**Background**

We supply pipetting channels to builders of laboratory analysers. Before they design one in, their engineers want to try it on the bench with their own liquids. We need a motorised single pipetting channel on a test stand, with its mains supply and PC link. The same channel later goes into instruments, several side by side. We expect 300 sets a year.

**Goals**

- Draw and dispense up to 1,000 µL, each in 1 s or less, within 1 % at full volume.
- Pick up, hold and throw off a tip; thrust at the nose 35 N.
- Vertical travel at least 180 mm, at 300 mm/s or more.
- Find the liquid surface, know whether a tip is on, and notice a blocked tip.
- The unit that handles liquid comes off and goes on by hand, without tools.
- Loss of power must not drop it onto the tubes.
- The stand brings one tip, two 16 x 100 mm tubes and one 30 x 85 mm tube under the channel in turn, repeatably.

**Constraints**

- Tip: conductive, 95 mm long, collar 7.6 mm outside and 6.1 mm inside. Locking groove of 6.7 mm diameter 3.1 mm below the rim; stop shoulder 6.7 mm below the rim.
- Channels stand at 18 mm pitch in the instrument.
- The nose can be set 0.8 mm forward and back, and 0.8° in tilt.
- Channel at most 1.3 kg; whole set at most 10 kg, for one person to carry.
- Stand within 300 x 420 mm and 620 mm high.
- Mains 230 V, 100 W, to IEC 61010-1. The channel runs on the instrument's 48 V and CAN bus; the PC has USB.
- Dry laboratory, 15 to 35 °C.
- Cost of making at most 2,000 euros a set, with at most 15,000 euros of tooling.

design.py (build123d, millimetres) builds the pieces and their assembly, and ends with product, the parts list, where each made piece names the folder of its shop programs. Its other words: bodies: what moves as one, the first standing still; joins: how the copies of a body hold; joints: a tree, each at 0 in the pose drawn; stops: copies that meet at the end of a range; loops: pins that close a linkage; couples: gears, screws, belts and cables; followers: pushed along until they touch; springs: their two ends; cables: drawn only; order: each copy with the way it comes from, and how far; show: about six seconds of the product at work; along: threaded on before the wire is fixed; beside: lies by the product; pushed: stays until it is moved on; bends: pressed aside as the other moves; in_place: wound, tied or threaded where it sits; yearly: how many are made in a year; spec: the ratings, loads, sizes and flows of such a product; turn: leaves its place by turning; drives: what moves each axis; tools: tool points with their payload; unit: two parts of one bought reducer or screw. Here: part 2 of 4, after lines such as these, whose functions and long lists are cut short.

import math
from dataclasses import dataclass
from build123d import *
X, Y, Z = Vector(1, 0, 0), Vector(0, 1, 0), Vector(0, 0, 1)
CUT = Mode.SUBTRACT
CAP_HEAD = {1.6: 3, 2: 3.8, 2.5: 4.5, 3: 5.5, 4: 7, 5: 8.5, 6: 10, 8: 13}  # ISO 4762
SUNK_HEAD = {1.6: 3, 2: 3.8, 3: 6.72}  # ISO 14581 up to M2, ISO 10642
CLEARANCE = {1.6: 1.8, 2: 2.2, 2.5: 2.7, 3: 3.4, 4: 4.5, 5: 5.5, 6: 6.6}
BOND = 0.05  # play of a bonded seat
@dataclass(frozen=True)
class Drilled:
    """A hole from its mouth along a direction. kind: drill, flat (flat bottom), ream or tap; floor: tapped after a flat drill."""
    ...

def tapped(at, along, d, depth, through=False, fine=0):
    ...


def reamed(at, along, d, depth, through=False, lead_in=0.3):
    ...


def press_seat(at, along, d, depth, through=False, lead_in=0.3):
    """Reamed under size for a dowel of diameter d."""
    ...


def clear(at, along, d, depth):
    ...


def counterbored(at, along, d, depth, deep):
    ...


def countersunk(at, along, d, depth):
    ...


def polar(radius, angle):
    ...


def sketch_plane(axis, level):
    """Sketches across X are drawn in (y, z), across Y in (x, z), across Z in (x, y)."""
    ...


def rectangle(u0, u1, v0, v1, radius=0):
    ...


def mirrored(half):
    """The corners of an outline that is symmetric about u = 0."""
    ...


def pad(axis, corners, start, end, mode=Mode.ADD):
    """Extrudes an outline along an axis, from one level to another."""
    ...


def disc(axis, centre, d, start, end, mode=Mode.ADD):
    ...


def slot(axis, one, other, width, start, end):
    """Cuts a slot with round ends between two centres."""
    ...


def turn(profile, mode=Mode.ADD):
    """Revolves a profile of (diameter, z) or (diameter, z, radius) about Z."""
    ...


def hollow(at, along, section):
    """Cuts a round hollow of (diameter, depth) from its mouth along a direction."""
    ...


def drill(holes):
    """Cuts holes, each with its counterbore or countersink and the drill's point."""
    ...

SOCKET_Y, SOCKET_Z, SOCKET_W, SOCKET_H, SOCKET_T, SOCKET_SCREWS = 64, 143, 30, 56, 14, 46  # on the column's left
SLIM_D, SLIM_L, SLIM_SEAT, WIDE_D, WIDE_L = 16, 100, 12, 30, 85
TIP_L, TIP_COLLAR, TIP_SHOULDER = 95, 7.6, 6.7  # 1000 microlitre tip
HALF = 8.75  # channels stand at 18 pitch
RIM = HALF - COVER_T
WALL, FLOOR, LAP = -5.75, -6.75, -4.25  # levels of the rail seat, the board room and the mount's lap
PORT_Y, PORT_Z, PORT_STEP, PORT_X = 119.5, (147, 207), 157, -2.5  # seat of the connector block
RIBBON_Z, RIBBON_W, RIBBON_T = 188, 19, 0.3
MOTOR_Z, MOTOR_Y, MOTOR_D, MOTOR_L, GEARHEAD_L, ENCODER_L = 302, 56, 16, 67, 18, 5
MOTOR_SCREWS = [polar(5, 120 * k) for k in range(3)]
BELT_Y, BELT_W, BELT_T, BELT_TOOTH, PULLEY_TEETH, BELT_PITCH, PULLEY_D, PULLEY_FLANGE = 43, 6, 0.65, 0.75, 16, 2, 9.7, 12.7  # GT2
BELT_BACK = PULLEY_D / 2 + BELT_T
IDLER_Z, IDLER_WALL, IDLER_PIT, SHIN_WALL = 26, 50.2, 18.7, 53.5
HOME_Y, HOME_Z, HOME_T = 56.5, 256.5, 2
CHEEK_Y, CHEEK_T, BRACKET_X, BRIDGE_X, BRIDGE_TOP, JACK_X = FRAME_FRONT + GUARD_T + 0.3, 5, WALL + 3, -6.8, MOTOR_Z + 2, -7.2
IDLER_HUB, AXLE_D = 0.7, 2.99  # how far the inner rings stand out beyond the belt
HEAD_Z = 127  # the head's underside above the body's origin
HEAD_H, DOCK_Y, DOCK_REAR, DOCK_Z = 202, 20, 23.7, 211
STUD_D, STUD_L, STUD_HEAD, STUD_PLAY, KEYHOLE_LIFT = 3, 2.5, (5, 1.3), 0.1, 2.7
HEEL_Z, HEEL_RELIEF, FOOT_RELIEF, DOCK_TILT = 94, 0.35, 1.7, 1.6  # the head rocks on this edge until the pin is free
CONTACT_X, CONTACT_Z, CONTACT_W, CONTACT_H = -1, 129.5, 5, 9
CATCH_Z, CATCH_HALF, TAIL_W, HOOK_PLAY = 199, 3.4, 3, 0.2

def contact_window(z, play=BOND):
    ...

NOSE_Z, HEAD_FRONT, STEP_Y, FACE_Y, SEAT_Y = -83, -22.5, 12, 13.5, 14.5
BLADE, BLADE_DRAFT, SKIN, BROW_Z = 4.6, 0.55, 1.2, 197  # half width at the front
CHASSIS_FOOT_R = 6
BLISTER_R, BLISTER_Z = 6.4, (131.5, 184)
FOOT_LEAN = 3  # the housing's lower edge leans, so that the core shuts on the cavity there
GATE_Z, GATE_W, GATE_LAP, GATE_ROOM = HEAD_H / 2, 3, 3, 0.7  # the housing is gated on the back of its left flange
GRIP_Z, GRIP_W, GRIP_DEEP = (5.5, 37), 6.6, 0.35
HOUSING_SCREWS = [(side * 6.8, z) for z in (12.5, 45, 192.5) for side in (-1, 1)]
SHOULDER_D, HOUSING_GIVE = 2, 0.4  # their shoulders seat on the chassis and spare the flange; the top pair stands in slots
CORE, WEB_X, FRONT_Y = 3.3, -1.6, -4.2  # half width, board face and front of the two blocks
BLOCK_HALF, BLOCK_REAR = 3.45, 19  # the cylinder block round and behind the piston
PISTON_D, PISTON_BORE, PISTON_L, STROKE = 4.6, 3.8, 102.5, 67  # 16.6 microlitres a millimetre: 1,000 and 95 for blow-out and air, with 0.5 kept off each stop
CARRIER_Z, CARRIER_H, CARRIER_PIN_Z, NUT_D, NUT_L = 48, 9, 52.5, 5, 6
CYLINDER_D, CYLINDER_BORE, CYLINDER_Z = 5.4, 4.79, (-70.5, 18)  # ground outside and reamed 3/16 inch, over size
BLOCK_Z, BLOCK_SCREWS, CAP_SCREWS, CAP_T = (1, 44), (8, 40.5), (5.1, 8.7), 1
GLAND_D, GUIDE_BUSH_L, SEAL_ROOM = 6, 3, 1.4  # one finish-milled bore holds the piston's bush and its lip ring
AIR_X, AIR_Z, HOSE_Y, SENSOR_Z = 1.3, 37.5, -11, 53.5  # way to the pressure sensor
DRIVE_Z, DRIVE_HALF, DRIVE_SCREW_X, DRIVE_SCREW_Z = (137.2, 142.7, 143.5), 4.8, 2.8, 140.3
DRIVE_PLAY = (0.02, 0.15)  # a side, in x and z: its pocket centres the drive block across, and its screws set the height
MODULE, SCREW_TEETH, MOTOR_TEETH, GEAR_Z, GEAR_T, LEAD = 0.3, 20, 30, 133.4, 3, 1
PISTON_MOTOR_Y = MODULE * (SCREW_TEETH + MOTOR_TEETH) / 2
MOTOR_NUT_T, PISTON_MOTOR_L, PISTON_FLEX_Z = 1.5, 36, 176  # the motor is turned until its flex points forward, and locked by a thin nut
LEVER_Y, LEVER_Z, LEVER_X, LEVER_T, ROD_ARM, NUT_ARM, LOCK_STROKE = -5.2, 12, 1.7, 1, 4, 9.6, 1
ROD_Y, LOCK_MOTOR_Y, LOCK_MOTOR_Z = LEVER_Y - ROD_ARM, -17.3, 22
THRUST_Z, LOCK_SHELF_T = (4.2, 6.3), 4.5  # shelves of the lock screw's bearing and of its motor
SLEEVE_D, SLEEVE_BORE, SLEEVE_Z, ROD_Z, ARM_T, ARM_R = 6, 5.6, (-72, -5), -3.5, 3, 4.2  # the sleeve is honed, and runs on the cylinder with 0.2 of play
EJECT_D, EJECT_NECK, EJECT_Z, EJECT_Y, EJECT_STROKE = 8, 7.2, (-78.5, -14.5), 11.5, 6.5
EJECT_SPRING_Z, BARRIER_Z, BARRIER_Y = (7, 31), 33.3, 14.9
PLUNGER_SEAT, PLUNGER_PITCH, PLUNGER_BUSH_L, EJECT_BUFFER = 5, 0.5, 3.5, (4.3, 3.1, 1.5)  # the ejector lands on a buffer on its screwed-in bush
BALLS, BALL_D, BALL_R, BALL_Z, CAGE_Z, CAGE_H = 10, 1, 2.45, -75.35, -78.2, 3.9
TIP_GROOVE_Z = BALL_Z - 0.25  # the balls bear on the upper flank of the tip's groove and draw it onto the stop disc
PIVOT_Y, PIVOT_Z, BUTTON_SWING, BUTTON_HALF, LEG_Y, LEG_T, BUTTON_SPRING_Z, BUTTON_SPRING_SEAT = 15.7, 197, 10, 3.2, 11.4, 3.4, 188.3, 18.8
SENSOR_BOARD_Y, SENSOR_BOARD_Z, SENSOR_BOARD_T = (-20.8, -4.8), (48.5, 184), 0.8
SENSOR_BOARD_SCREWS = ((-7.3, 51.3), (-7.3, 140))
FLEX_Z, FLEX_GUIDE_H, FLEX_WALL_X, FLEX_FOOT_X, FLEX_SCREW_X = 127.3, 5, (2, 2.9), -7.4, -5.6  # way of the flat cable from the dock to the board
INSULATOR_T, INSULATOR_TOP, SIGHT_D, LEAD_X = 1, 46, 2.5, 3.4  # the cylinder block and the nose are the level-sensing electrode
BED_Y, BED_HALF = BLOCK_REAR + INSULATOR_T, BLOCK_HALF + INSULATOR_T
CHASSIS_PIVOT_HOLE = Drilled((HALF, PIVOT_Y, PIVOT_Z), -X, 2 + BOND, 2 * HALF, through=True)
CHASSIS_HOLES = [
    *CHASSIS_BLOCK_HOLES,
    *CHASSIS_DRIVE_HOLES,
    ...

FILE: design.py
def make_chassis():
    step = DOCK_Z - HEAD_Z - KEYHOLE_LIFT - 0.5
    half, low, high = DRIVE_HALF + DRIVE_PLAY[0], DRIVE_Z[0] - DRIVE_PLAY[1], DRIVE_Z[2] + DRIVE_PLAY[1]
    with BuildPart() as chassis:
        pad("Y", rectangle(-HALF, HALF, 0, HEAD_H, 1), FACE_Y, DOCK_REAR)
        pad("X", [(FACE_Y, 0), (DOCK_REAR, 0, CHASSIS_FOOT_R), (DOCK_REAR, HEAD_H), (FACE_Y, HEAD_H)], -HALF, HALF, Mode.INTERSECT)
        pad("X", [(DOCK_Y - HEEL_RELIEF, step), (DOCK_REAR, step), (DOCK_REAR, HEAD_H), (DOCK_Y, HEAD_H), (DOCK_Y, HEEL_Z), (DOCK_Y - HEEL_RELIEF, HEEL_Z)], -HALF, HALF, CUT)
        pad("X", rectangle(DOCK_REAR - FOOT_RELIEF, DOCK_REAR, 0, step), RIM - 0.3, HALF, CUT)  # passes the side cover when the head is tipped
        # seats of the two blocks, the piston's guide and the tip sensor
        pad("Y", rectangle(-BED_HALF, BED_HALF, -5, INSULATOR_TOP, 1.6), FACE_Y, BED_Y, CUT)
        pad("Y", rectangle(-half, half, low, high), FACE_Y, SEAT_Y, CUT)
        for relief in rectangle(0.5 - half, half - 0.5, low + 0.5, high - 0.5):
            disc("Y", relief, 1.8, FACE_Y, SEAT_Y, CUT)
        slot("Y", (0, CARRIER_PIN_Z), (0, CARRIER_PIN_Z + STROKE), 3.06, FACE_Y, FACE_Y + 2)
        pad("Y", rectangle(-2.3, LEAD_X + 0.8, BARRIER_Z - 2.8, BARRIER_Z + 2.8, 0.8), FACE_Y, BED_Y + 1.6, CUT)
        slot("Y", (LEAD_X, BARRIER_Z), (LEAD_X, INSULATOR_TOP + 1.5), 1.6, FACE_Y, BED_Y + 1.6)
        pad("Y", contact_window(CONTACT_Z), FACE_Y, DOCK_Y, CUT)
        pad("Y", rectangle(FLEX_FOOT_X - 0.8, CONTACT_X + CONTACT_W / 2 + BOND, FLEX_Z - FLEX_GUIDE_H / 2 - BOND, FLEX_Z + FLEX_GUIDE_H / 2 + BOND, 0.8), FACE_Y, SEAT_Y, CUT)
        # room for the stub of the housing's gate
        pad("Y", rectangle(-HALF - 5, GATE_LAP + GATE_ROOM - HALF, GATE_Z - GATE_W / 2 - 2 * GATE_ROOM, GATE_Z + GATE_W / 2 + 2 * GATE_ROOM, 1.6), FACE_Y, FACE_Y + GATE_ROOM, CUT)
        # slot of the button's tail, and the ledge that it rests on
        pad("Y", rectangle(-TAIL_W / 2 - 0.1, TAIL_W / 2 + 0.1, PIVOT_Z - 4.5, HEAD_H + 5, 1.55), FACE_Y, BUTTON_SPRING_SEAT, CUT)
        pad("Y", rectangle(-CATCH_HALF, CATCH_HALF, CATCH_Z, HEAD_H + 5, 1.6), FACE_Y, DOCK_Y, CUT)
        drill(CHASSIS_HOLES + [CHASSIS_PIVOT_HOLE])
    return chassis.part


FLEX_GUIDE_HOLE = countersunk((FLEX_SCREW_X, FACE_Y, FLEX_Z), Y, 1.6, SEAT_Y - FACE_Y)


def make_flex_guide():
    inner, outer = FLEX_WALL_X
    left, root, knee, end = -2.4, 0.3, 4, -3
    with BuildPart() as guide:  # a wall between the lead screw and the dock's flat cable, which is taped to its outer face
        pad("Z", [(FLEX_FOOT_X, SEAT_Y), (FLEX_FOOT_X, FACE_Y), (left, FACE_Y, 1.6), (left, inner, 1), (inner, inner, 1.6), (inner, end), (outer, end, 0.5), (outer, knee, 4), (root, FACE_Y, 1.6), (root, SEAT_Y)],
            FLEX_Z - FLEX_GUIDE_H / 2, FLEX_Z + FLEX_GUIDE_H / 2)
        drill([FLEX_GUIDE_HOLE])
    return guide.part


INSULATOR_HOLES = [*[clear((0, BLOCK_REAR, z), Y, 2, INSULATOR_T) for z in BLOCK_SCREWS], Drilled((0, BLOCK_REAR, BARRIER_Z), Y, 5.5, INSULATOR_T, through=True)]


def make_block_insulator():
    lips = BLOCK_REAR - 2
    with BuildPart() as insulator:  # a push fit on the block and in the chassis; its top lip takes the thrust of the nose
        pad("Y", mirrored([(BED_HALF, BLOCK_Z[0]), (BED_HALF, INSULATOR_TOP, 1.7)]), lips, BED_Y)
        pad("Y", rectangle(-BLOCK_HALF, BLOCK_HALF, *BLOCK_Z), lips, BLOCK_REAR, CUT)
        pad("Y", rectangle(-BED_HALF, BED_HALF, BLOCK_Z[1] - 4, BLOCK_Z[1]), lips, BLOCK_REAR, CUT)
        drill(INSULATOR_HOLES)
    return insulator.part


FOOT_SLOPE = -math.tan(math.radians(FOOT_LEAN))
HOUSING_SIDE = [(HEAD_FRONT, HEAD_FRONT * FOOT_SLOPE, 0.3), (FACE_Y, FACE_Y * FOOT_SLOPE), (FACE_Y, HEAD_H), (HEAD_FRONT, BROW_Z, 0.3)]
HOUSING_HOLES = [Drilled((x, STEP_Y, z), Y, SHOULDER_D + 0.2, FACE_Y - STEP_Y, through=True) for x, z in HOUSING_SCREWS[:-2]]


def blade_shape(inset, rear):
    """The blade with the blister over the piston motor, so much inside the housing's outer skin."""
    lean = math.tan(math.radians(BLADE_DRAFT))
    half, front, r = BLADE - inset, HEAD_FRONT + 1.3 * inset, BLISTER_R - inset
    low, high = BLISTER_Z[0] + inset, BLISTER_Z[1] - inset
    with BuildPart() as blister:
        pad("Z", mirrored([(r - 0.06, PISTON_MOTOR_Y - r, r - 0.1), (r - 0.06 + (rear - PISTON_MOTOR_Y + r) * lean, rear)]), low - 1, high + 1)
        pad("X", [(0, low + 0.4), (rear, low), (rear, high), (0, high - 0.4)], -HALF, HALF, Mode.INTERSECT)
        ends = blister.faces().sort_by(Axis.Z)
        fillet([edge for edge in ends[0].edges() + ends[-1].edges() if edge.center().Y < rear - 0.1], 0.5)
    with BuildPart() as blade:
        pad("Z", mirrored([(half, front, 1.3 - 0.8 * inset), (half + (rear - front) * lean, rear)]), -1, HEAD_H + 1)
        flanks = blade.faces().filter_by(GeomType.PLANE).sort_by(Axis.X)
        add(blister.part)
        on_flank = lambda edge: any(all(flank.distance_to(edge @ t) < 0.01 for t in (0, 0.5, 1)) for flank in (flanks[0], flanks[-1]))
        fillet([edge for edge in blade.edges() if on_flank(edge) and 0 < edge.center().Y < rear - 0.1 and low <= edge.center().Z <= high], (SKIN + inset) / 2)  # blends the blister into the blade
    return blade.part


def make_housing():
    with BuildPart() as housing:
        add(blade_shape(0, STEP_Y))
        pad("Z", mirrored([(HALF - 0.05, STEP_Y, 0.4), (HALF, FACE_Y)]), -1, HEAD_H + 1)
        on_flange = housing.edges().filter_by_position(Axis.Y, STEP_Y - 0.01, STEP_Y + 0.01)
        fillet([edge for edge in on_flange if abs(edge.center().X) < BLISTER_R + 0.5 and 0 < edge.center().Z < HEAD_H], 0.3)
        pad("X", HOUSING_SIDE, -HALF - 1, HALF + 1, Mode.INTERSECT)
        add(blade_shape(SKIN, FACE_Y), mode=CUT)
        pad("Y", rectangle(-GRIP_W / 2, GRIP_W / 2, *GRIP_Z, 0.5), HEAD_FRONT - 1, HEAD_FRONT + GRIP_DEEP, CUT)
        for x in (-1.8, 0, 1.8):
            pad("Y", rectangle(x - 0.45, x + 0.45, GRIP_Z[0] + 1.2, GRIP_Z[1] - 1.2), HEAD_FRONT + 0.1, HEAD_FRONT + GRIP_DEEP)
        drill(HOUSING_HOLES)
        for x, z in HOUSING_SCREWS[-2:]:
            slot("Y", (x, z - HOUSING_GIVE), (x, z + HOUSING_GIVE), SHOULDER_D + 0.2, STEP_Y, FACE_Y)
    return housing.part


BUTTON_HOLES = [Drilled((TAIL_W / 2, PIVOT_Y, PIVOT_Z), -X, 2.1, TAIL_W, through=True)]


def make_release_button():
    top, nose, hook = HEAD_H + 1, HEAD_FRONT + 3, DOCK_REAR + HOOK_PLAY
    with BuildPart() as button:
        pad("X", [(nose, top), (nose + 0.8, top - 1.2), (nose + 0.8, BROW_Z - 1, 1), (LEG_Y - LEG_T, BROW_Z - 2, 1.6), (LEG_Y - LEG_T, PIVOT_Z - 11.5), (LEG_Y, PIVOT_Z - 11.5), (LEG_Y, top - 1)], -BUTTON_HALF, BUTTON_HALF)
        # tail and hook
        pad("X", [(LEG_Y, PIVOT_Z - 2.5), (PIVOT_Y + 2.5, PIVOT_Z - 2.5, 2), (PIVOT_Y + 2.5, CATCH_Z, 0.55), (hook, CATCH_Z), (hook, CATCH_Z - 1.1), (hook + 0.5, CATCH_Z - 1.1),
                  (hook + 3.5, CATCH_Z + 0.9), (hook + 3.5, top - 1.5, 0.8), (LEG_Y, top - 1)], -TAIL_W / 2, TAIL_W / 2)
        drill(BUTTON_HOLES)
    return button.part


SIGHT_Y, FLAG_D = BARRIER_Y - 0.7, 2  # with no tip on, the tip sensor looks into a deep black hole; a tip lifts the plunger's bright end in front of it
CYLINDER_BLOCK_HOLES = [
    Drilled((0, 0, BLOCK_Z[0]), Z, CYLINDER_D + BOND, CYLINDER_Z[1] - BLOCK_Z[0], "flat"),
    Drilled((0, 0, BLOCK_Z[1]), -Z, PISTON_D + 0.3, BLOCK_Z[1] - CYLINDER_Z[1], through=True, sink=GLAND_D + 0.3),
    Drilled((0, ROD_Y, BLOCK_Z[0]), Z, 3.03, LOCK_MOTOR_Z - BLOCK_Z[0], "ream", True),
    Drilled((0, EJECT_Y, BLOCK_Z[0]), Z, 4.5, EJECT_SPRING_Z[1] - BLOCK_Z[0], "flat"),
    Drilled((0, EJECT_Y, BLOCK_Z[1]), -Z, FLAG_D + 0.2, BLOCK_Z[1] - EJECT_SPRING_Z[1], through=True),
    tapped((0, EJECT_Y, BLOCK_Z[0]), Z, PLUNGER_SEAT, PLUNGER_BUSH_L + 0.8, fine=PLUNGER_PITCH),
    reamed((0, LOCK_MOTOR_Y, THRUST_Z[0]), Z, 5.03, THRUST_Z[1] - THRUST_Z[0], lead_in=0.15),  # bearing F682
    *[tapped((0, BLOCK_REAR, z), -Y, 2, 3.6) for z in BLOCK_SCREWS],
    Drilled((0, SIGHT_Y, BARRIER_Z), -Y, SIGHT_D, 9),
    reamed((LEVER_X - 0.1, LEVER_Y, LEVER_Z), -X, 2, LEVER_X - 0.1 + CORE, True, 0),
    tapped((WEB_X, *SENSOR_BOARD_SCREWS[0]), -X, 1.6, CORE + WEB_X, True),
]
GLAND = Drilled((0, 0, BLOCK_Z[1]), -Z, GLAND_D, GUIDE_BUSH_L + SEAL_ROOM, "flat")
LOCK_MOTOR_HOLE = Drilled((0, LOCK_MOTOR_Y, LOCK_MOTOR_Z - LOCK_SHELF_T), Z, 4, LOCK_SHELF_T, "tap", True, fine=0.5, floor=True)  # cut through the bearing's seat, in line with it
BLOCK_TOP_THREADS = [tapped((0, y, BLOCK_Z[1]), -Z, 1.6, 3.6) for y in CAP_SCREWS]
AIR_PORT_HOLES = [Drilled((AIR_X, FRONT_Y, AIR_Z), Y, 1.5 + BOND, 1.2), Drilled((AIR_X, FRONT_Y, AIR_Z), Y, 0.8, 3.2, through=True)]


def make_cylinder_block():
    front, web_top, boss = SENSOR_BOARD_Y[0], SENSOR_BOARD_SCREWS[0][1] + 3, LOCK_MOTOR_Y + 5
    with BuildPart() as block:
        pad("X", [(front, THRUST_Z[0]), (boss, THRUST_Z[0], 1.6), (boss, BLOCK_Z[0]), (BLOCK_REAR, BLOCK_Z[0]), (BLOCK_REAR, BLOCK_Z[1]), (FRONT_Y, BLOCK_Z[1]),
                  (FRONT_Y, LOCK_MOTOR_Z, 1.6), (front, LOCK_MOTOR_Z)], -CORE, CORE)
        pad("X", rectangle(FRONT_Y, BLOCK_REAR, *BLOCK_Z), -BLOCK_HALF, BLOCK_HALF)
        pad("X", [(-13, LOCK_MOTOR_Z), (0.5 + FRONT_Y, LOCK_MOTOR_Z), (0.5 + FRONT_Y, BLOCK_Z[1] - 2), (SENSOR_BOARD_Y[1], BLOCK_Z[1] - 2), (SENSOR_BOARD_Y[1], web_top, 1), (-13, web_top, 2)], -CORE, WEB_X)
        pad("X", rectangle(SENSOR_BOARD_Y[1], FRONT_Y, BLOCK_Z[1] - 2, BLOCK_Z[1]), -CORE, WEB_X)
        pad("X", rectangle(front - 5, ROD_Y + 2, THRUST_Z[1], LOCK_MOTOR_Z - LOCK_SHELF_T, 1.6), -2.4, CORE, CUT)
        pad("X", rectangle(ROD_Y - 3, LEVER_Y + 2.3, LEVER_Z - 3.2, LEVER_Z + 3, 1.6), LEVER_X - 0.1, BLOCK_HALF, CUT)
        pad("X", rectangle(SIGHT_Y, BLOCK_REAR + 5, BARRIER_Z - 3.5, BARRIER_Z + 3.5, 1.6), -BLOCK_HALF, BLOCK_HALF, CUT)
        drill(CYLINDER_BLOCK_HOLES + [GLAND, LOCK_MOTOR_HOLE] + BLOCK_TOP_THREADS + AIR_PORT_HOLES)
    return block.part


GUIDE_BUSH_BORE = PISTON_D + 0.04
GUIDE_BUSH_PROFILE = [(0, 0), (GLAND_D - 0.3, 0), (GLAND_D - 0.02, 0.3), (GLAND_D - 0.02, GUIDE_BUSH_L), (0, GUIDE_BUSH_L)]
GUIDE_BUSH_HOLE = Drilled((0, 0, 0), Z, GUIDE_BUSH_BORE, GUIDE_BUSH_L, through=True)


def make_piston_bush():
    with BuildPart() as bush:  # centres the piston in its seal
        turn(GUIDE_BUSH_PROFILE)
        drill([GUIDE_BUSH_HOLE])
    return bush.part


CAP_HOLES = [clear((0, y, CAP_T), -Z, 1.6, CAP_T) for y in CAP_SCREWS]


def make_seal_cap():
    with BuildPart() as cap:
        pad("Z", rectangle(-CORE, CORE, FRONT_Y, 13, 1), 0, CAP_T)
        disc("Z", (0, 0), PISTON_D + 0.6, 0, CAP_T, CUT)
        drill(CAP_HOLES)
    return cap.part


def tube(d, bore, length):
    with BuildPart() as part:
        disc("Z", (0, 0), d, 0, length)
        disc("Z", (0, 0), bore, 0, length, CUT)
    return part.part


PORT_TUBE = (1.5, 1, 4.2)


def make_cylinder():
    return tube(CYLINDER_D, CYLINDER_BORE, CYLINDER_Z[1] - CYLINDER_Z[0])


def make_lock_sleeve():
    return tube(SLEEVE_D, SLEEVE_BORE, SLEEVE_Z[1] - SLEEVE_Z[0])


PISTON_LEAD_IN = (4.2, 0.6)  # end diameter and length of the cone that leads the seal's lips and the bush onto the piston
PISTON_SKIN = [(PISTON_D, 0), (PISTON_D, PISTON_L - PISTON_LEAD_IN[1]), (PISTON_LEAD_IN[0], PISTON_L)]


def make_piston():
    with BuildPart() as piston:
        turn([(PISTON_BORE, 0), *PISTON_SKIN, (PISTON_BORE, PISTON_L)])
    return piston.part


def make_port_tube():
    return tube(*PORT_TUBE)


RING_D, RING_BORE, RING_L, RING_GAP = CYLINDER_BORE - 0.04, PISTON_BORE - BOND, 1.5, 1
PLUG_PROFILE = [(0, -2.5), (4, -2.5), (4.5, -2.1), (4.5, -RING_L), (RING_BORE, -RING_L), (RING_BORE, 3.7), (PISTON_BORE - 0.6, 4), (0, 4)]
RING_PROFILE = [(0, 0), (RING_D - 0.2, 0), (RING_D, 0.2), (RING_D, RING_L), (0, RING_L)]
RING_HOLE = Drilled((0, 0, 0), Z, RING_BORE, RING_L, through=True)


def make_piston_plug():
    with BuildPart() as plug:
        turn(PLUG_PROFILE)
    return plug.part


def make_guide_ring():
    with BuildPart() as ring:  # runs in the reamed cylinder and keeps the piston's end off it; its gap passes the air, and lets it spring off when the seal is changed
        turn(RING_PROFILE)
        drill([RING_HOLE])
        pad("Z", rectangle(0, RING_D, -RING_GAP / 2, RING_GAP / 2), 0, RING_L, CUT)
    return ring.part


# The stop disc's stem is borne by a reamed pilot bore and seats with its end, so its thread and the seal's groove carry no bending
DISC_L, DISC_ENTRY, STEM_D, STEM_PITCH, PILOT_L = 19.5, 12, 3.15, 0.35, 3.4
AIR_TUBE_L = 15.5
AIR_TUBE_PROFILE = [(0, -0.5), (CYLINDER_D, -0.5), (CYLINDER_D, 0), (CYLINDER_BORE - BOND, 0), (CYLINDER_BORE - BOND, AIR_TUBE_L - 0.3), (4.2, AIR_TUBE_L), (0, AIR_TUBE_L)]
AIR_TUBE_HOLES = [
    Drilled((0, 0, -0.5), Z, 3, DISC_L - DISC_ENTRY - 1.75 * STEM_PITCH, "tap", fine=STEM_PITCH, floor=True),
    reamed((0, 0, -0.5), Z, STEM_D + 0.02, PILOT_L, lead_in=0.2),
    Drilled((0, 0, AIR_TUBE_L), -Z, 1.5, 8.7, through=True),
]


def make_air_tube():
    with BuildPart() as air_tube:
        turn(AIR_TUBE_PROFILE)
        drill(AIR_TUBE_HOLES)
    return air_tube.part


DISC_SHOULDER, DISC_GROOVE, DISC_RELIEF, DISC_THREAD_END, CAGE_BORE = 3.8, (0.5, 1.8), (14.6, 15.3), 18.6, 4.8
DISC_COLLAR_D, DISC_COLLAR_Z = 2 * BALL_R - BALL_D, (6.7, 9)  # keeps the balls in their holes, and stops the wedge
DISC_PROFILE = [
    (0, 0), (4.2, 0), (4.6, 0.2), (4.6, DISC_GROOVE[0]), (3.5, DISC_GROOVE[0]), (3.5, DISC_GROOVE[1]), (5.2, DISC_GROOVE[1]), (5.2, DISC_SHOULDER), (5.7, DISC_SHOULDER), (6, DISC_SHOULDER + 0.3), (6, 4.8),
    (CAGE_BORE - BOND, 4.8), (CAGE_BORE - BOND, DISC_COLLAR_Z[0]), (DISC_COLLAR_D, DISC_COLLAR_Z[0]), (DISC_COLLAR_D, DISC_COLLAR_Z[1]), (STEM_D, DISC_COLLAR_Z[1]),
    (STEM_D, DISC_RELIEF[0] - 0.2), (3, DISC_RELIEF[0]), (2.4, DISC_RELIEF[0]), (2.4, DISC_RELIEF[1]), (3, DISC_RELIEF[1]), (3, DISC_THREAD_END - 0.3),
    (2.4, DISC_THREAD_END), (2.4, DISC_L), (0, DISC_L),
]
DISC_FLATS, DISC_FLAT_L = 4.5, 1.5  # for a thin spanner
DISC_HOLES = [Drilled((0, 0, 0), Z, 1.3, 9.9), Drilled((0, 0, DISC_L), -Z, 1.3, 9.65, through=True)]


def make_stop_disc():
    with BuildPart() as stop_disc:
        turn(DISC_PROFILE)
        for side in (-1, 1):
            pad("Z", rectangle(side * DISC_FLATS / 2, side * 4, -3, 3), DISC_SHOULDER - DISC_FLAT_L, DISC_SHOULDER, CUT)
        drill(DISC_HOLES)
    return stop_disc.part


CAGE_PROFILE = [(0, 0), (6, 0), (6, CAGE_H), (0, CAGE_H)]
CAGE_BORE_HOLE = Drilled((0, 0, CAGE_H), -Z, CAGE_BORE, CAGE_H, through=True, cbore=(5, 0.9))
CAGE_HOLES = [Drilled((*polar(3, 360 * k / BALLS), BALL_Z - CAGE_Z), -Vector(*polar(1, 360 * k / BALLS)), BALL_D + 0.05, 0.8, through=True) for k in range(BALLS)]
CAGE_MOUTH, CAGE_LIP = 0.94, 0.12  # each hole's mouth is staked over its ball


def cage_blank():
    with BuildPart() as cage:
        turn(CAGE_PROFILE)
        drill([CAGE_BORE_HOLE] + CAGE_HOLES)
    return cage.part


def make_ball_cage():
    with BuildPart() as cage:  # the lips keep the balls from falling out, and the stop disc's collar keeps them from falling in
        turn(CAGE_PROFILE)
        drill([CAGE_BORE_HOLE])
        for hole in CAGE_HOLES:
            hollow(hole.at, hole.along, [(0, 0), (CAGE_MOUTH, 0), (hole.d, CAGE_LIP), (hole.d, hole.depth), (0, hole.depth)])
    return cage.part


# Open, the wedge stands clear above the balls. At 28 N each of the ten bears 4 to 5 N on its cone: 3.7 to 3.9 GPa, of the 4.2 that 60 HRC allows
WEDGE_Z, WEDGE_L, WEDGE_TIP_D, WEDGE_ANGLE, WEDGE_CONE_L, WEDGE_FLANGE = -74.5, 3.5, 4.2, 35, 0.5, (1.3, 2.5)
WEDGE_D = WEDGE_TIP_D + 2 * WEDGE_CONE_L * math.tan(math.radians(WEDGE_ANGLE))
WEDGE_RACE = [(WEDGE_TIP_D, 0), (WEDGE_D, WEDGE_CONE_L), (WEDGE_D, WEDGE_FLANGE[0])]
WEDGE_PROFILE = [(0, 0), *WEDGE_RACE, (SLEEVE_D, WEDGE_FLANGE[0]), (SLEEVE_D, WEDGE_FLANGE[1]), (SLEEVE_BORE - BOND, WEDGE_FLANGE[1]), (SLEEVE_BORE - BOND, WEDGE_L), (0, WEDGE_L)]
WEDGE_HOLES = [Drilled((0, 0, 0), Z, STEM_D + 0.1, WEDGE_L, through=True, cbore=(DISC_COLLAR_D + 0.1, NOSE_Z + DISC_COLLAR_Z[1] + LOCK_STROKE - WEDGE_Z))]


def make_wedge_ring():
    with BuildPart() as ring:  # greased; of 100Cr6 like its balls, as the shop has no stainless steel that takes 60 HRC
        turn(WEDGE_PROFILE)
        drill(WEDGE_HOLES)
    return ring.part


def arm_outline(reach, end_r):
    """A ring round the nose and a finger along y, joined by tangents."""
    lean = math.degrees(math.asin((ARM_R - end_r) / abs(reach))) * math.copysign(1, reach)
    (x0, y0), (x1, y1) = polar(ARM_R, lean), polar(end_r, lean)
    return [(x0, y0), (x1, reach + y1), (-x1, reach + y1), (-x0, y0)]


LOCK_ARM_HOLES = [Drilled((0, 0, 0), Z, SLEEVE_BORE, ARM_T, through=True, cbore=(SLEEVE_D + BOND, SLEEVE_Z[1] - ROD_Z + ARM_T)), countersunk((0, ROD_Y, 0), Z, 1.6, ARM_T)]
EJECT_ARM_HOLES = [Drilled((0, 0, 0), Z, EJECT_NECK + BOND, ARM_T, through=True), clear((0, EJECT_Y, 0), Z, 1.6, ARM_T)]


def arm(reach, end_r, holes):
    with BuildPart() as part:
        disc("Z", (0, 0), 2 * ARM_R, 0, ARM_T)
        disc("Z", (0, reach), 2 * end_r, 0, ARM_T)
        pad("Z", arm_outline(reach, end_r), 0, ARM_T)
        drill(holes)
    return part.part


def make_lock_arm():
    return arm(-12.5, 2, LOCK_ARM_HOLES)


def make_eject_arm():
    return arm(EJECT_Y, 2, EJECT_ARM_HOLES)


ROD_L = 24.5
ROD_PROFILE = [(0, 0), (3, 0), (3, ROD_L - 0.3), (2.4, ROD_L), (0, ROD_L)]
END_THREAD = [Drilled((0, 0, 0), Z, 1.6, 3.6, "tap")]
ROD_PIN_HOLE = Drilled((1.5, 0, LEVER_Z - ROD_Z), -X, 1.5 + BOND, 3, through=True)


def make_lock_rod():
    with BuildPart() as rod:
        turn(ROD_PROFILE)
        drill(END_THREAD + [ROD_PIN_HOLE])
    return rod.part


LEVER_HOLE = reamed((0, 0, LEVER_T), -Z, 2.5, LEVER_T, True, 0)


def make_lock_lever():
    with BuildPart() as lever:
        pad("Z", rectangle(-NUT_ARM - 2.4, 2.1, -2.1, 2.1, 2), 0, LEVER_T)
        slot("Z", (-ROD_ARM, 0), (-ROD_ARM - 0.2, 0), 1.7, 0, LEVER_T)
        slot("Z", (-NUT_ARM, 0), (-NUT_ARM - 0.4, 0), 1.7, 0, LEVER_T)
        drill([LEVER_HOLE])
    return lever.part


LEVER_PIN_PROFILE = [(0, -4), (1.6, -4), (2 - BOND, -3.6), (2 - BOND, 0), (2.45, 0), (2.45, 1.15), (3.4, 1.15), (3.4, 1.65), (0, 1.65)]


def make_lever_pin():
    with BuildPart() as pin:
        turn(LEVER_PIN_PROFILE)
    return pin.part


LOCK_NUT_X, LOCK_NUT_H, LOCK_NUT_PIN = (-2.35, 1.6), 4.4, LEVER_Y - NUT_ARM - LOCK_MOTOR_Y
LOCK_NUT_HOLES = [tapped((0, 0, LOCK_NUT_H / 2), -Z, 2, LOCK_NUT_H, True), Drilled((LOCK_NUT_X[1], LOCK_NUT_PIN, 0), -X, 1.5 + BOND, LOCK_NUT_X[1] - LOCK_NUT_X[0], through=True)]


def make_lock_nut():
    with BuildPart() as nut:
        pad("X", rectangle(-2.3, LOCK_NUT_PIN + 1.8, -LOCK_NUT_H / 2, LOCK_NUT_H / 2), *LOCK_NUT_X)
        drill(LOCK_NUT_HOLES)
    return nut.part


EJECT_L = EJECT_Z[1] - EJECT_Z[0]
EJECT_PROFILE = [(0, 0), (EJECT_D, 0), (EJECT_D, EJECT_L - ARM_T), (EJECT_NECK, EJECT_L - ARM_T), (EJECT_NECK, EJECT_L), (0, EJECT_L)]

EJECT_HOLES = [Drilled((0, 0, z), way, SLEEVE_D + 0.15, EJECT_L / 2 + 1, through=True) for z, way in ((0, Z), (EJECT_L, -Z))] + [Drilled((0, 0, 0), Z, 6.6, 4.5, "flat")]


def make_eject_sleeve():
    with BuildPart() as sleeve:
        turn(EJECT_PROFILE)
        drill(EJECT_HOLES)
    return sleeve.part


PLUNGER_HEAD, PLUNGER_STOP, PLUNGER_L = EJECT_SPRING_Z[0] - EJECT_Z[1], EJECT_SPRING_Z[1] - EJECT_STROKE - EJECT_Z[1], EJECT_SPRING_Z[1] + 0.5 - EJECT_Z[1]
PLUNGER_COLLAR = BLOCK_Z[0] + PLUNGER_BUSH_L + EJECT_BUFFER[2] - EJECT_Z[1]
PLUNGER_PROFILE = [
    (0, 0), (2.96, 0), (2.96, PLUNGER_COLLAR), (4.3, PLUNGER_COLLAR), (4.3, PLUNGER_HEAD), (2.85, PLUNGER_HEAD), (2.85, PLUNGER_STOP),
    (FLAG_D, PLUNGER_STOP), (FLAG_D, PLUNGER_L - 0.3), (FLAG_D - 0.6, PLUNGER_L), (0, PLUNGER_L),
]


def make_eject_plunger():
    with BuildPart() as plunger:
        turn(PLUNGER_PROFILE)
        drill(END_THREAD)
    return plunger.part


PLUNGER_FLANGE_D, PLUNGER_FLANGE_T, PLUNGER_FLATS, PLUNGER_RELIEF = 6.5, 1, 5.5, (0, 0.9)
PLUNGER_BUSH_PROFILE = [
    (0, -PLUNGER_FLANGE_T), (PLUNGER_FLANGE_D, -PLUNGER_FLANGE_T), (PLUNGER_FLANGE_D, 0), (4.3, 0), (4.3, PLUNGER_RELIEF[1]), (PLUNGER_SEAT, PLUNGER_RELIEF[1]),
    (PLUNGER_SEAT, PLUNGER_BUSH_L - 0.3), (PLUNGER_SEAT - 0.6, PLUNGER_BUSH_L), (0, PLUNGER_BUSH_L),
]
PLUNGER_BUSH_HOLES = [reamed((0, 0, PLUNGER_BUSH_L), -Z, 3, PLUNGER_BUSH_L + PLUNGER_FLANGE_T, True, 0)]


def make_plunger_bush():
    with BuildPart() as bush:
        turn(PLUNGER_BUSH_PROFILE)
        for side in (-1, 1):
            pad("Z", rectangle(side * PLUNGER_FLATS / 2, side * PLUNGER_FLANGE_D, -3, 3), -PLUNGER_FLANGE_T, 0, CUT)
        drill(PLUNGER_BUSH_HOLES)
    return bush.part


CARRIER_REAR = 11
CARRIER_MAGNET_HOLE = Drilled((0, FRONT_Y, 3), Y, 2 + BOND, 1, "flat")
CARRIER_HOLES = [
    Drilled((0, 0, CARRIER_H), -Z, PISTON_D + BOND, CARRIER_H, through=True),
    Drilled((0, 0, CARRIER_H), -Z, NUT_D + BOND, NUT_L, "flat"),
    press_seat((0, CARRIER_REAR, CARRIER_PIN_Z - CARRIER_Z), -Y, 3, 6),
    CARRIER_MAGNET_HOLE,
]


def make_piston_carrier():
    with BuildPart() as carrier:  # insulates the piston from the chassis
        pad("Z", rectangle(-CORE, CORE, FRONT_Y, CARRIER_REAR, 1), 0, CARRIER_H)
        drill(CARRIER_HOLES)
    return carrier.part


DRIVE_HOLES = [
    reamed((0, 0, DRIVE_Z[1]), -Z, 5.03, DRIVE_Z[1] - DRIVE_Z[0], True, 0.15),  # two bearings F682
    tapped((0, PISTON_MOTOR_Y, DRIVE_Z[2]), -Z, 6, DRIVE_Z[2] - DRIVE_Z[0], True, 0.5),
    *[tapped((side * DRIVE_SCREW_X, SEAT_Y, DRIVE_SCREW_Z), -Y, 2, 3.4) for side in (-1, 1)],
    tapped((-CORE, *SENSOR_BOARD_SCREWS[1]), X, 1.6, CORE + WEB_X, True),
]


def make_drive_block():
    with BuildPart() as block:
        pad("Z", [(-CORE, -10), (WEB_X, -10), (WEB_X, FRONT_Y, 0.55), (CORE, FRONT_Y, 1), (CORE, 3.3), (DRIVE_HALF, 6.3), (DRIVE_HALF, SEAT_Y),
                  (-DRIVE_HALF, SEAT_Y), (-DRIVE_HALF, 6.3), (-CORE, 3.3)], DRIVE_Z[0], DRIVE_Z[2])
        pad("X", rectangle(-10, 3.3, DRIVE_Z[1], DRIVE_Z[2]), -DRIVE_HALF, DRIVE_HALF, CUT)
        drill(DRIVE_HOLES)
    return block.part


BACKLASH = 0.03
HUB_D, HUB_L, SHAFT_FLAT = 5, 3, 0.8
GEAR_BORE = reamed((0, 0, GEAR_T), -Z, 2.01, GEAR_T + HUB_L, True, 0.2)
GEAR_SCREW_HOLE = tapped((HUB_D / 2, 0, -HUB_L / 2), -X, 1.6, HUB_D / 2, True)


def gear_blank(teeth):
    tip_d = MODULE * (teeth + 2)
    return [(0, -HUB_L), (HUB_D, -HUB_L), (HUB_D, 0), (tip_d, 0), (tip_d, GEAR_T), (0, GEAR_T)]


def spur_gear(teeth):
    """Involute teeth, 20 degrees, the first one on +x."""
    pitch_r = MODULE * teeth / 2
    base_r, root_r, tip_r = pitch_r * math.cos(math.radians(20)), pitch_r - 1.25 * MODULE, pitch_r + MODULE
    involute = lambda r: math.degrees(math.sqrt(max(r / base_r, 1) ** 2 - 1) - math.acos(min(base_r / r, 1)))
    half = lambda r: 90 / teeth - math.degrees(BACKLASH / 2 / pitch_r) + involute(pitch_r) - involute(r)
    radii = [root_r + (tip_r - root_r) * k / 6 for k in range(7)]
    with BuildPart() as gear:
        with BuildSketch():
            with BuildLine():
                for middle in (360 * k / teeth for k in range(teeth)):
                    Spline(*[polar(r, middle - half(r)) for r in radii])
                    ThreePointArc(polar(tip_r, middle - half(tip_r)), polar(tip_r, middle), polar(tip_r, middle + half(tip_r)))
                    Spline(*[polar(r, middle + half(r)) for r in reversed(radii)])
                    ThreePointArc(polar(root_r, middle + half(root_r)), polar(root_r, middle + 180 / teeth), polar(root_r, middle + 360 / teeth - half(root_r)))
            make_face()
        extrude(amount=GEAR_T)
        disc("Z", (0, 0), HUB_D, -HUB_L, 0)
        drill([GEAR_BORE, GEAR_SCREW_HOLE])
    return gear.part


def make_screw_gear():
    return spur_gear(SCREW_TEETH)


def make_motor_gear():
    return spur_gear(MOTOR_TEETH)


def make_sensor_board():
    with BuildPart() as board:  # x along the head's y, y along its z
        pad("Z", rectangle(0, SENSOR_BOARD_Y[1] - SENSOR_BOARD_Y[0], 0, SENSOR_BOARD_Z[1] - SENSOR_BOARD_Z[0], 1), 0, SENSOR_BOARD_T)
        drill([clear((y - SENSOR_BOARD_Y[0], z - SENSOR_BOARD_Z[0], 0), Z, 1.6, SENSOR_BOARD_T) for y, z in SENSOR_BOARD_SCREWS])
    return board.part


# Springs: outside diameter, wire, active coils, free length, fitted length
INDEX_SPRING = (7, 0.6, 5, 15, 11)
EJECT_SPRING = (4.2, 0.6, 22, 30, EJECT_SPRING_Z[1] - EJECT_SPRING_Z[0])  # 13 N on a seated tip, 10 N as its seal comes free
BUTTON_SPRING = (4.6, 0.65, 5.5, 10.1, BUTTON_SPRING_SEAT - LEG_Y)  # 3.3 to 5 N at the finger


def coil_spring(outer, wire, coils, free, fitted):
    return tube(outer, outer - 2 * wire, fitted)  # the room that the coils fill


def make_index_spring():
    return coil_spring(*INDEX_SPRING)


def make_eject_spring():
    return coil_spring(*EJECT_SPRING)


def make_button_spring():
    return coil_spring(*BUTTON_SPRING)


# Supply box. Origin: the middle of its front edge, on the bench.
BOX_AT, BOX_TURN = (252.3, 24.3, 0), 12.3
BOX_HALF, BOX_L, BOX_Z, SHEET, BEND_R, LIP = 51.5, 300, (5, 63.5), 1, 1, 11
BEND_OUT = BEND_R + SHEET
TRAY_FRONT, TRAY_TOP, LIP_SCREW_Z, LIP_SCREWS = SHEET + 0.2, BOX_Z[1] - BEND_OUT, 56, (30, 230, 275)
TRAY_REAR_TOP, LID_NECK, CLINCH_HOLE = BOX_Z[1] - SHEET - 0.2, 3, 4.2
TRAY_LIP_TOP, TRAY_RELIEF = 16, 1  # the inlet's lower screw draws the lid's front wall against this lip of the tray
INLET_Z, INLET_W, INLET_H, INLET_SCREWS, INLET_CUTOUT = 31, 65, 50, 40, (60, 29)  # IEC 60320 C14 module
LID_INLET_HOLES = ((-1, CLEARANCE[3]), (1, CLINCH_HOLE))
FOOT_D, FEET = 20, [(x, y) for x in (-36, 36) for y in (13, BOX_L - 14)]
SUPPLY_Y, SUPPLY_SIZE, SUPPLY_SCREWS = 85, (97, 129, 30), ((-14.5, 163), (18.5, 163))
EARTH_STUD, LID_STUD, EARTH_STUD_L = (-35, 58), (0, 42), 16  # flush outside
INTERFACE_Y, INTERFACE_SIZE, INTERFACE_T, STANDOFF_L = 230, (84, 68), 1.6, 9
INTERFACE_SCREWS = [(x, y) for x in (-37, 37) for y in (5, 46)]
INTERFACE_Z = BOX_Z[0] + STANDOFF_L
SUB_D_X, USB_X = -14, 26
SUB_D_LUGS = [(SUB_D_X + side * 33.3 / 2, INTERFACE_SIZE[1] - 9.2) for side in (-1, 1)]  # D-sub shell size A
REAR_CUTOUTS = [(SUB_D_X, INTERFACE_Z + 8, 41, 14), (USB_X, INTERFACE_Z + 7.5, 14, 13)]  # x, z, width, height
REAR_VENTS = [(x, 44, 3, 18) for x in range(-36, 37, 8)]  # at the 48 V end; the floor under the mains is closed
TRAY_FLOOR_HOLES = [*[(x, y, CLEARANCE[3]) for x, y in SUPPLY_SCREWS], (*EARTH_STUD, 4), *[(x, INTERFACE_Y + y, CLINCH_HOLE) for x, y in INTERFACE_SCREWS]]


def opening(u, v, width, height):
    return rectangle(u - width / 2, u + width / 2, v - height / 2, v + height / 2, 1)


def make_box_tray():
    low, inner, front = BOX_Z[0], BOX_HALF - SHEET, SHEET + BEND_OUT
    with BuildPart() as tray:
        pad("Y", mirrored([(BOX_HALF, TRAY_TOP), (BOX_HALF, low, BEND_OUT)]), TRAY_FRONT, BOX_L - BEND_OUT)
        pad("Y", mirrored([(inner, TRAY_TOP), (inner, low + SHEET, BEND_R)]), TRAY_FRONT, BOX_L - BEND_OUT, CUT)
        pad("X", rectangle(0, front, low, low + BEND_OUT + TRAY_RELIEF), -BOX_HALF, BOX_HALF, CUT)
        pad("X", [(front + 2, low), (SHEET, low, BEND_OUT), (SHEET, TRAY_LIP_TOP), (2 * SHEET, TRAY_LIP_TOP), (2 * SHEET, low + SHEET, BEND_R), (front + 2, low + SHEET)],
            BEND_OUT - BOX_HALF, BOX_HALF - BEND_OUT)
        disc("Y", (0, INLET_Z - INLET_SCREWS / 2), CLINCH_HOLE, SHEET, 2 * SHEET, CUT)
        pad("X", [(BOX_L - 5, low), (BOX_L, low, BEND_OUT), (BOX_L, TRAY_REAR_TOP), (BOX_L - SHEET, TRAY_REAR_TOP), (BOX_L - SHEET, low + SHEET, BEND_R), (BOX_L - 5, low + SHEET)],
            BEND_OUT - BOX_HALF, BOX_HALF - BEND_OUT)
        for cutout in REAR_CUTOUTS + REAR_VENTS:
            pad("Y", opening(*cutout), BOX_L - SHEET, BOX_L, CUT)
        for x, y, d in TRAY_FLOOR_HOLES:
            disc("Z", (x, y), d, low, low + SHEET, CUT)
        for y in LIP_SCREWS:
            disc("X", (y, LIP_SCREW_Z), CLINCH_HOLE, -BOX_HALF, BOX_HALF, CUT)
    return tray.part


def make_box_lid():
    top, outer, flat = BOX_Z[1], BOX_HALF + SHEET, BOX_HALF - BEND_R
    with BuildPart() as lid:
        pad("Y", mirrored([(outer, top - LIP), (outer, top, BEND_OUT)]), BEND_OUT, BOX_L)
        pad("Y", mirrored([(BOX_HALF, top - LIP), (BOX_HALF, top - SHEET, BEND_R)]), BEND_OUT, BOX_L, CUT)
        pad("X", [(5, top), (0, top, BEND_OUT), (0, top - 5), (SHEET, top - 5), (SHEET, top - SHEET, BEND_R), (5, top - SHEET)], -flat, flat)
        pad("Y", mirrored([(BOX_HALF, top - LID_NECK), (BOX_HALF, BOX_Z[0], BEND_OUT)]), 0, SHEET)
        pad("Y", opening(0, INLET_Z, *INLET_CUTOUT), 0, SHEET, CUT)
        disc("Z", LID_STUD, 4, top - SHEET, top, CUT)
        for side, d in LID_INLET_HOLES:
            disc("Y", (0, INLET_Z + side * INLET_SCREWS / 2), d, 0, SHEET, CUT)
        for y in LIP_SCREWS:
            disc("X", (y, LIP_SCREW_Z), CLEARANCE[3], -outer, outer, CUT)
    return lid.part


def make_interface_board():
    with BuildPart() as board:
        pad("Z", rectangle(-INTERFACE_SIZE[0] / 2, INTERFACE_SIZE[0] / 2, 0, INTERFACE_SIZE[1], 2), 0, INTERFACE_T)
        drill([Drilled((x, y, 0), Z, 3.2, INTERFACE_T, through=True) for x, y in INTERFACE_SCREWS + SUB_D_LUGS])
    return board.part


# Bought parts
def hex_socket(across, top, deep):
    pad("Z", [polar(across / math.sqrt(3), 60 * k) for k in range(6)], top - deep, top, CUT)


def shank(d, length):
    return [(0, -length), (0.76 * d, -length), (d, 0.12 * d - length)]


def make_cap_screw(d, length):
    with BuildPart() as screw:
        turn([*shank(d, length), (d, 0), (CAP_HEAD[d], 0), (CAP_HEAD[d], 0.9 * d), (0.92 * CAP_HEAD[d], d), (0, d)])
        hex_socket({1.6: 1.5, 2: 1.5, 2.5: 2, 3: 2.5, 4: 3, 5: 4, 6: 5, 8: 6}[d], d, 0.55 * d)
    return screw.part


def make_sunk_screw(d, length):
    with BuildPart() as screw:
        turn([*shank(d, length), (d, (d - SUNK_HEAD[d]) / 2), (SUNK_HEAD[d], 0), (0, 0)])
        hex_socket({1.6: 1.1, 2: 1.3, 3: 2}[d], 0, 0.4 * d)
    return screw.part


def make_button_screw(length):
    with BuildPart() as screw:  # ISO 7380 M3
        turn([*shank(3, length), (3, 0), (5.7, 0), (5.7, 0.3), (4.4, 1.65, 2), (0, 1.65)])
        hex_socket(2, 1.65, 1)
    return screw.part


def make_nut(d, across, height):
    with BuildPart() as nut:
        pad("Z", [polar(across / math.sqrt(3), 60 * k) for k in range(6)], 0, height)
        disc("Z", (0, 0), d, 0, height, CUT)
    return nut.part


def make_lock_nut_m2():
    with BuildPart() as nut:
        add(make_nut(2, 4, 1.6))
        turn([(2, 1.6), (3.8, 1.6), (3.2, 2.2), (2, 2.2)])
    return nut.part


def make_set_screw(d, length):
    return make_turned([*shank(d, length), (d, 0), (0, 0)])


def make_shoulder_screw():
    top = FACE_Y - STEP_Y
    with BuildPart() as screw:  # z = 0 is its shoulder's seat
        turn([*shank(1.6, 2.5), (1.6, 0), (SHOULDER_D, 0), (SHOULDER_D, top), (3, top), (3, top + 0.8, 0.2), (0, top + 0.8)])
        hex_socket(1.1, top + 0.8, 0.7)
    return screw.part


TOOTHED_T, PLAIN_T, EARTH_NUT_T = 0.5, 0.8, 3.2
EARTH_LUG, LEVEL_LUG = (4.3, 8, 0.8, 2, 13), (1.7, 3.2, 0.3, 0.5, 3.8)  # eye, ring, thickness, wire, reach


def make_toothed_washer():
    return tube(8, 4.3, TOOTHED_T)  # DIN 6798 A, pressed flat and without its teeth


def make_ring_lug(eye, ring, thickness, wire, reach):
    barrel = wire + 2 * thickness
    with BuildPart() as lug:  # its barrel points along x
        disc("Z", (0, 0), ring, 0, thickness)
        pad("Z", rectangle(0, 0.7 * reach, -0.4 * barrel, 0.4 * barrel), 0, thickness)
        disc("X", (0, barrel / 2 + 0.01), barrel, 0.55 * reach, reach)
        disc("X", (0, barrel / 2 + 0.01), wire, 0.75 * reach, reach, CUT)
        disc("Z", (0, 0), eye, 0, thickness, CUT)
    return lug.part


def make_e_clip():
    with BuildPart() as clip:  # DIN 6799 2.3, open toward -x
        disc("Z", (0, 0), 6, 0, 0.6)
        disc("Z", (0, 0), 2.3, 0, 0.6, CUT)
        pad("Z", rectangle(-4, 0, -0.95, 0.95), 0, 0.6, CUT)
    return clip.part


def make_lip_ring():
    """Double-acting: two lips on the piston and two in the bore, 0.1 higher than its room."""
    return make_turned([(4.35, 0), (5.2, 0.4), (6.2, 0), (5.8, 0.75), (6.2, 1.5), (5.2, 1.1), (4.35, 1.5), (4.7, 0.75)])


def make_dowel(d, length):
    with BuildPart() as dowel:
        turn([(0, 0), (0.8 * d, 0), (d, 0.1 * d), (d, length - 0.1 * d), (0.8 * d, length), (0, length)])
    return dowel.part


def make_turned(profile):
    with BuildPart() as part:
        turn(profile)
    return part.part


def make_o_ring(bore, cord):
    with BuildPart() as ring:
        Torus((bore + cord) / 2, cord / 2)
    return ring.part


def make_ball():
    with BuildPart() as ball:
        Sphere(BALL_D / 2)
    return ball.part


RAIL_COUNTERBORE = {2: 4.2, 3: 6}  # MGN7 and MGW9


def rail_section(width, height, play=0):
    """A miniature rail with a ball groove in each flank."""
    half, groove = width / 2 + play, height - 1.6
    return mirrored([(half, 0), (half, groove - 0.7 + play), (half - 0.6, groove), (half, groove + 0.7 - play), (half, height - 0.3), (half - 0.3, height + play)])


def make_rail(width, height, ends, screws, d, deep):
    with BuildPart() as rail:  # along x, on z = 0
        pad("X", rail_section(width, height), *ends)
        drill([Drilled((x, 0, height), -Z, CLEARANCE[d], height, through=True, cbore=(RAIL_COUNTERBORE[d], deep)) for x in screws])
    return rail.part


def make_guide_block(rail_w, rail_h, length, width, top, holes, d):
    with BuildPart() as block:
        pad("X", rectangle(-width / 2, width / 2, top / 5, top, 0.5), -length / 2, length / 2)
        pad("X", rail_section(rail_w, rail_h, 0.03), -length / 2, length / 2, CUT)
        drill([Drilled((x, y, top), -Z, d, 1.1 * d + 0.6, "flat") for x, y in holes])
    return block.part


def make_z_motor():
    with BuildPart() as motor:  # gearhead and motor, along z from the front face
        turn([(3.05, -1.5), (6, -1.5), (6, 0), (MOTOR_D - 0.6, 0), (MOTOR_D, 0.3), (MOTOR_D, GEARHEAD_L - 0.3), (MOTOR_D - 0.6, GEARHEAD_L), (MOTOR_D, GEARHEAD_L + 0.3),
              (MOTOR_D, MOTOR_L), (0, MOTOR_L), (0, 6), (3.05, 6)])
        drill([Drilled((x, y, 0), Z, 1.6, 3.5, "flat") for x, y in MOTOR_SCREWS])
    return motor.part


PULLEY_HUB, PULLEY_SCREW_Z = -4.5, -2.4


def make_z_motor_shaft():
    with BuildPart() as shaft:
        turn([*shank(3, MOTOR_Y - CHEEK_Y), (3, 5.95), (0, 5.95)])
        pad("Z", rectangle(1.2, 2, -2, 2), BELT_Y - MOTOR_Y + PULLEY_HUB + 0.2, BELT_Y - MOTOR_Y, CUT)
    return shaft.part


def make_lead_screw():
    with BuildPart() as screw:  # z = 0 is the lower face of its gear's teeth
        turn([*shank(3, 83.5), (3, -HUB_L), (2, -HUB_L), (2, 13.5), (0, 13.5)])
        pad("Z", rectangle(SHAFT_FLAT, 2, -1, 1), 0.4 - HUB_L, -0.4, CUT)
    return screw.part


def make_piston_motor_shaft():
    length = DRIVE_Z[2] + MOTOR_NUT_T - GEAR_Z + HUB_L + 0.3
    with BuildPart() as shaft:
        turn([*shank(2, length), (2, 2.95), (0, 2.95)])
        pad("Z", rectangle(SHAFT_FLAT, 2, -1, 1), -length, 4 - length, CUT)
    return shaft.part


def toothed_wheel(bore, front, rear):
    """GT2, 16 teeth between two flanges; z = 0 is the belt's front edge."""
    turn([(bore, front), (PULLEY_FLANGE, front), (PULLEY_FLANGE, -0.2), (PULLEY_D, -0.2), (PULLEY_D, BELT_W + 0.2), (PULLEY_FLANGE, BELT_W + 0.2), (PULLEY_FLANGE, rear), (bore, rear)])
    for tooth in range(PULLEY_TEETH):
        disc("Z", polar(PULLEY_D / 2 - 0.2, 360 * tooth / PULLEY_TEETH), 1.15, -0.2, BELT_W + 0.2, CUT)


def make_pulley():
    with BuildPart() as pulley:
        toothed_wheel(3, PULLEY_HUB, BELT_W + 0.9)
        disc("X", (0, PULLEY_SCREW_Z), 3, 0, 7, CUT)
    return pulley.part


def make_idler():
    with BuildPart() as idler:  # with the outer rings of its two bearings
        toothed_wheel(4.4, 0.1 - IDLER_HUB, BELT_W + IDLER_HUB - 0.1)
    return idler.part


def make_belt():
    with BuildPart() as belt:  # its backing; the teeth, which lie in the grooves of pulley, idler and clamp, are left off
        with BuildSketch(sketch_plane("Y", BELT_Y)), Locations((0, (MOTOR_Z + IDLER_Z) / 2)):
            SlotCenterToCenter(MOTOR_Z - IDLER_Z, 2 * BELT_BACK, rotation=90)
            SlotCenterToCenter(MOTOR_Z - IDLER_Z, PULLEY_D, rotation=90, mode=CUT)
        extrude(amount=BELT_W, dir=Y)
    return belt.part


def make_home_switch():
    with BuildPart() as switch:
        pad("X", rectangle(HOME_Y - 3, HOME_Y + 3, HOME_Z - 11, HOME_Z + 3, 1), WALL, WALL + HOME_T)
        pad("X", rectangle(HOME_Y - 6.2, HOME_Y + 3, HOME_Z - 3, HOME_Z + 3, 1), WALL, -3)
        drill([clear((WALL + HOME_T, HOME_Y, HOME_Z - 8), -X, 2, HOME_T)])
    return switch.part


def make_contacts(start, end):
    with BuildPart() as block:
        pad("Y", contact_window(0, 0), start, end)
    return block.part


def make_tip_sensor():
    with BuildPart() as sensor:
        pad("Y", rectangle(-1.7, 1.7, BARRIER_Z - 2, BARRIER_Z + 2), BARRIER_Y, BED_Y + 1.6)
    return sensor.part


def make_pressure_sensor():
    with BuildPart() as sensor:
        pad("X", rectangle(HOSE_Y - 3.5, HOSE_Y + 3.5, SENSOR_Z, SENSOR_Z + 7, 0.5), WEB_X + SENSOR_BOARD_T, 3)
        disc("Z", (AIR_X, HOSE_Y), PORT_TUBE[0], SENSOR_Z - 3.5, SENSOR_Z)
        disc("Z", (AIR_X, HOSE_Y), 0.8, SENSOR_Z - 3.5, SENSOR_Z + 2, CUT)
    return sensor.part


def make_hose():
    with BuildPart() as hose:  # stretched to its size on the barbs all along
        with BuildLine() as way:
            FilletPolyline((AIR_X, FRONT_Y - 0.3, AIR_Z), (AIR_X, HOSE_Y, AIR_Z), (AIR_X, HOSE_Y, SENSOR_Z - 0.3), radius=3.7)
        with BuildSketch(Plane(way.line @ 0, z_dir=way.line % 0)):
            Circle(1.25)
            Circle(PORT_TUBE[0] / 2 - 0.03, mode=CUT)
        sweep()
    return hose.part


def make_slim_tube():
    r = SLIM_D / 2
    return make_turned([(0, 0), (SLIM_D, 0, r - 0.01), (SLIM_D, SLIM_L), (SLIM_D - 2, SLIM_L), (SLIM_D - 2, 1, r - 1.01), (0, 1)])


def make_wide_tube():
    thread = [p for z in (77.5, 80, 82.5) for p in ((WIDE_D - 1, z - 0.8), (WIDE_D + 0.6, z), (WIDE_D - 1, z + 0.8))]
    return make_turned([(0, 0), (WIDE_D, 0, 2.5), (WIDE_D, 75), *thread, (WIDE_D - 1, WIDE_L), (WIDE_D - 3, WIDE_L), (WIDE_D - 3, 1.2, 1.5), (0, 1.2)])


def make_tip():
    groove = TIP_GROOVE_Z - NOSE_Z - DISC_SHOULDER - TIP_SHOULDER
    return make_turned([(0.7, -TIP_L), (1.2, -TIP_L), (5.4, -75), (6.9, -8), (TIP_COLLAR, -8), (TIP_COLLAR, 0), (6.4, 0), (6.1, -0.5), (6.1, groove + 0.6), (6.7, groove + 0.2), (6.7, groove - 0.2),
                        (6.1, groove - 0.6), (6.1, -TIP_SHOULDER), (5.5, -TIP_SHOULDER), (5.25, -12), (4.4, -75)])


def sub_d(width, height, grow=0):
    return mirrored([(width / 2 - 0.7 + grow, -height / 2 - grow, 2), (width / 2 + 0.7 + grow, height / 2 + grow, 2)])


PLUG_SIZES, HOOD_HALF, HOOD_NECK = {9: (17, 15, 40, 15), 15: (25.3, 19, 42, 22)}, 6.5, 8  # shell, half the hood's width, length, shoulder


def make_plug(ways):
    """D-sub plug in a metal hood: the cable leaves along +z."""
    shell, half, length, shoulder = PLUG_SIZES[ways]
    bush, clamp = length - 4, length - 10
    with BuildPart() as plug:
        pad("Y", mirrored([(half - 1, -2), (half, 2), (half, shoulder), (half - 5, shoulder + 2), (HOOD_NECK, clamp), (HOOD_NECK, bush)]), -HOOD_HALF, HOOD_HALF)
        pad("Z", rectangle(1.6 - half, half - 1.6, 0.7 - HOOD_HALF, HOOD_HALF - 0.7), -2, 0, CUT)
        pad("Z", rectangle(0.5 - HOOD_NECK, HOOD_NECK - 0.5, 1 - HOOD_HALF, HOOD_HALF - 1, 4), bush, length)  # cable bush
        for side in (-1, 1):
            pad("X", rectangle(side * HOOD_HALF - 0.4, side * HOOD_HALF + 0.4, 11.5, 12.5), -half, half, CUT)
            pad("Z", rectangle(side * half - 0.4, side * half + 0.4, 1.8, 2.3), 2, shoulder + 1, CUT)  # seam of the hood's halves
            for y in (-4, 4):  # screws of the cable clamp
                disc("X", (y, (clamp + bush) / 2), 3, side * (HOOD_NECK - 1), side * (HOOD_NECK + 0.8))
        for x in (2.5 - half, half - 2.5):  # thumbscrews with ribbed heads
            disc("Z", (x, 0), 2.5, -4, clamp)
            disc("Z", (x, 0), 4.6, clamp, length)
            for rib in range(8):
                disc("Z", Vector(x, 0) + polar(2.4, 45 * rib), 0.8, clamp + 1.5, length, CUT)
        pad("Z", sub_d(shell, 8.4, 0.4), -6, 0)
        pad("Z", sub_d(shell, 8.4), -6, -0.5, CUT)
        for row, count in ((1.42, (ways + 1) // 2), (-1.42, ways // 2)):
            for k in range(count):
                disc("Z", (2.74 * (k - (count - 1) / 2), row), 1, -5.5, -0.5)
    return plug.part


def make_stand_socket():
    with BuildPart() as socket:  # on z = 0, y upward
        pad("Z", rectangle(-SOCKET_W / 2, SOCKET_W / 2, -SOCKET_H / 2, SOCKET_H / 2, 2), 0, SOCKET_T)
        pad("Z", [(v, u, r) for u, v, r in sub_d(24.6, 7.9)], SOCKET_T, SOCKET_T + 5)
        drill([counterbored((0, side * SOCKET_SCREWS / 2, SOCKET_T), -Z, 3, SOCKET_T, 3.5) for side in (-1, 1)])
    return socket.part


RIBBON_X = PORT_X + RIBBON_T / 2
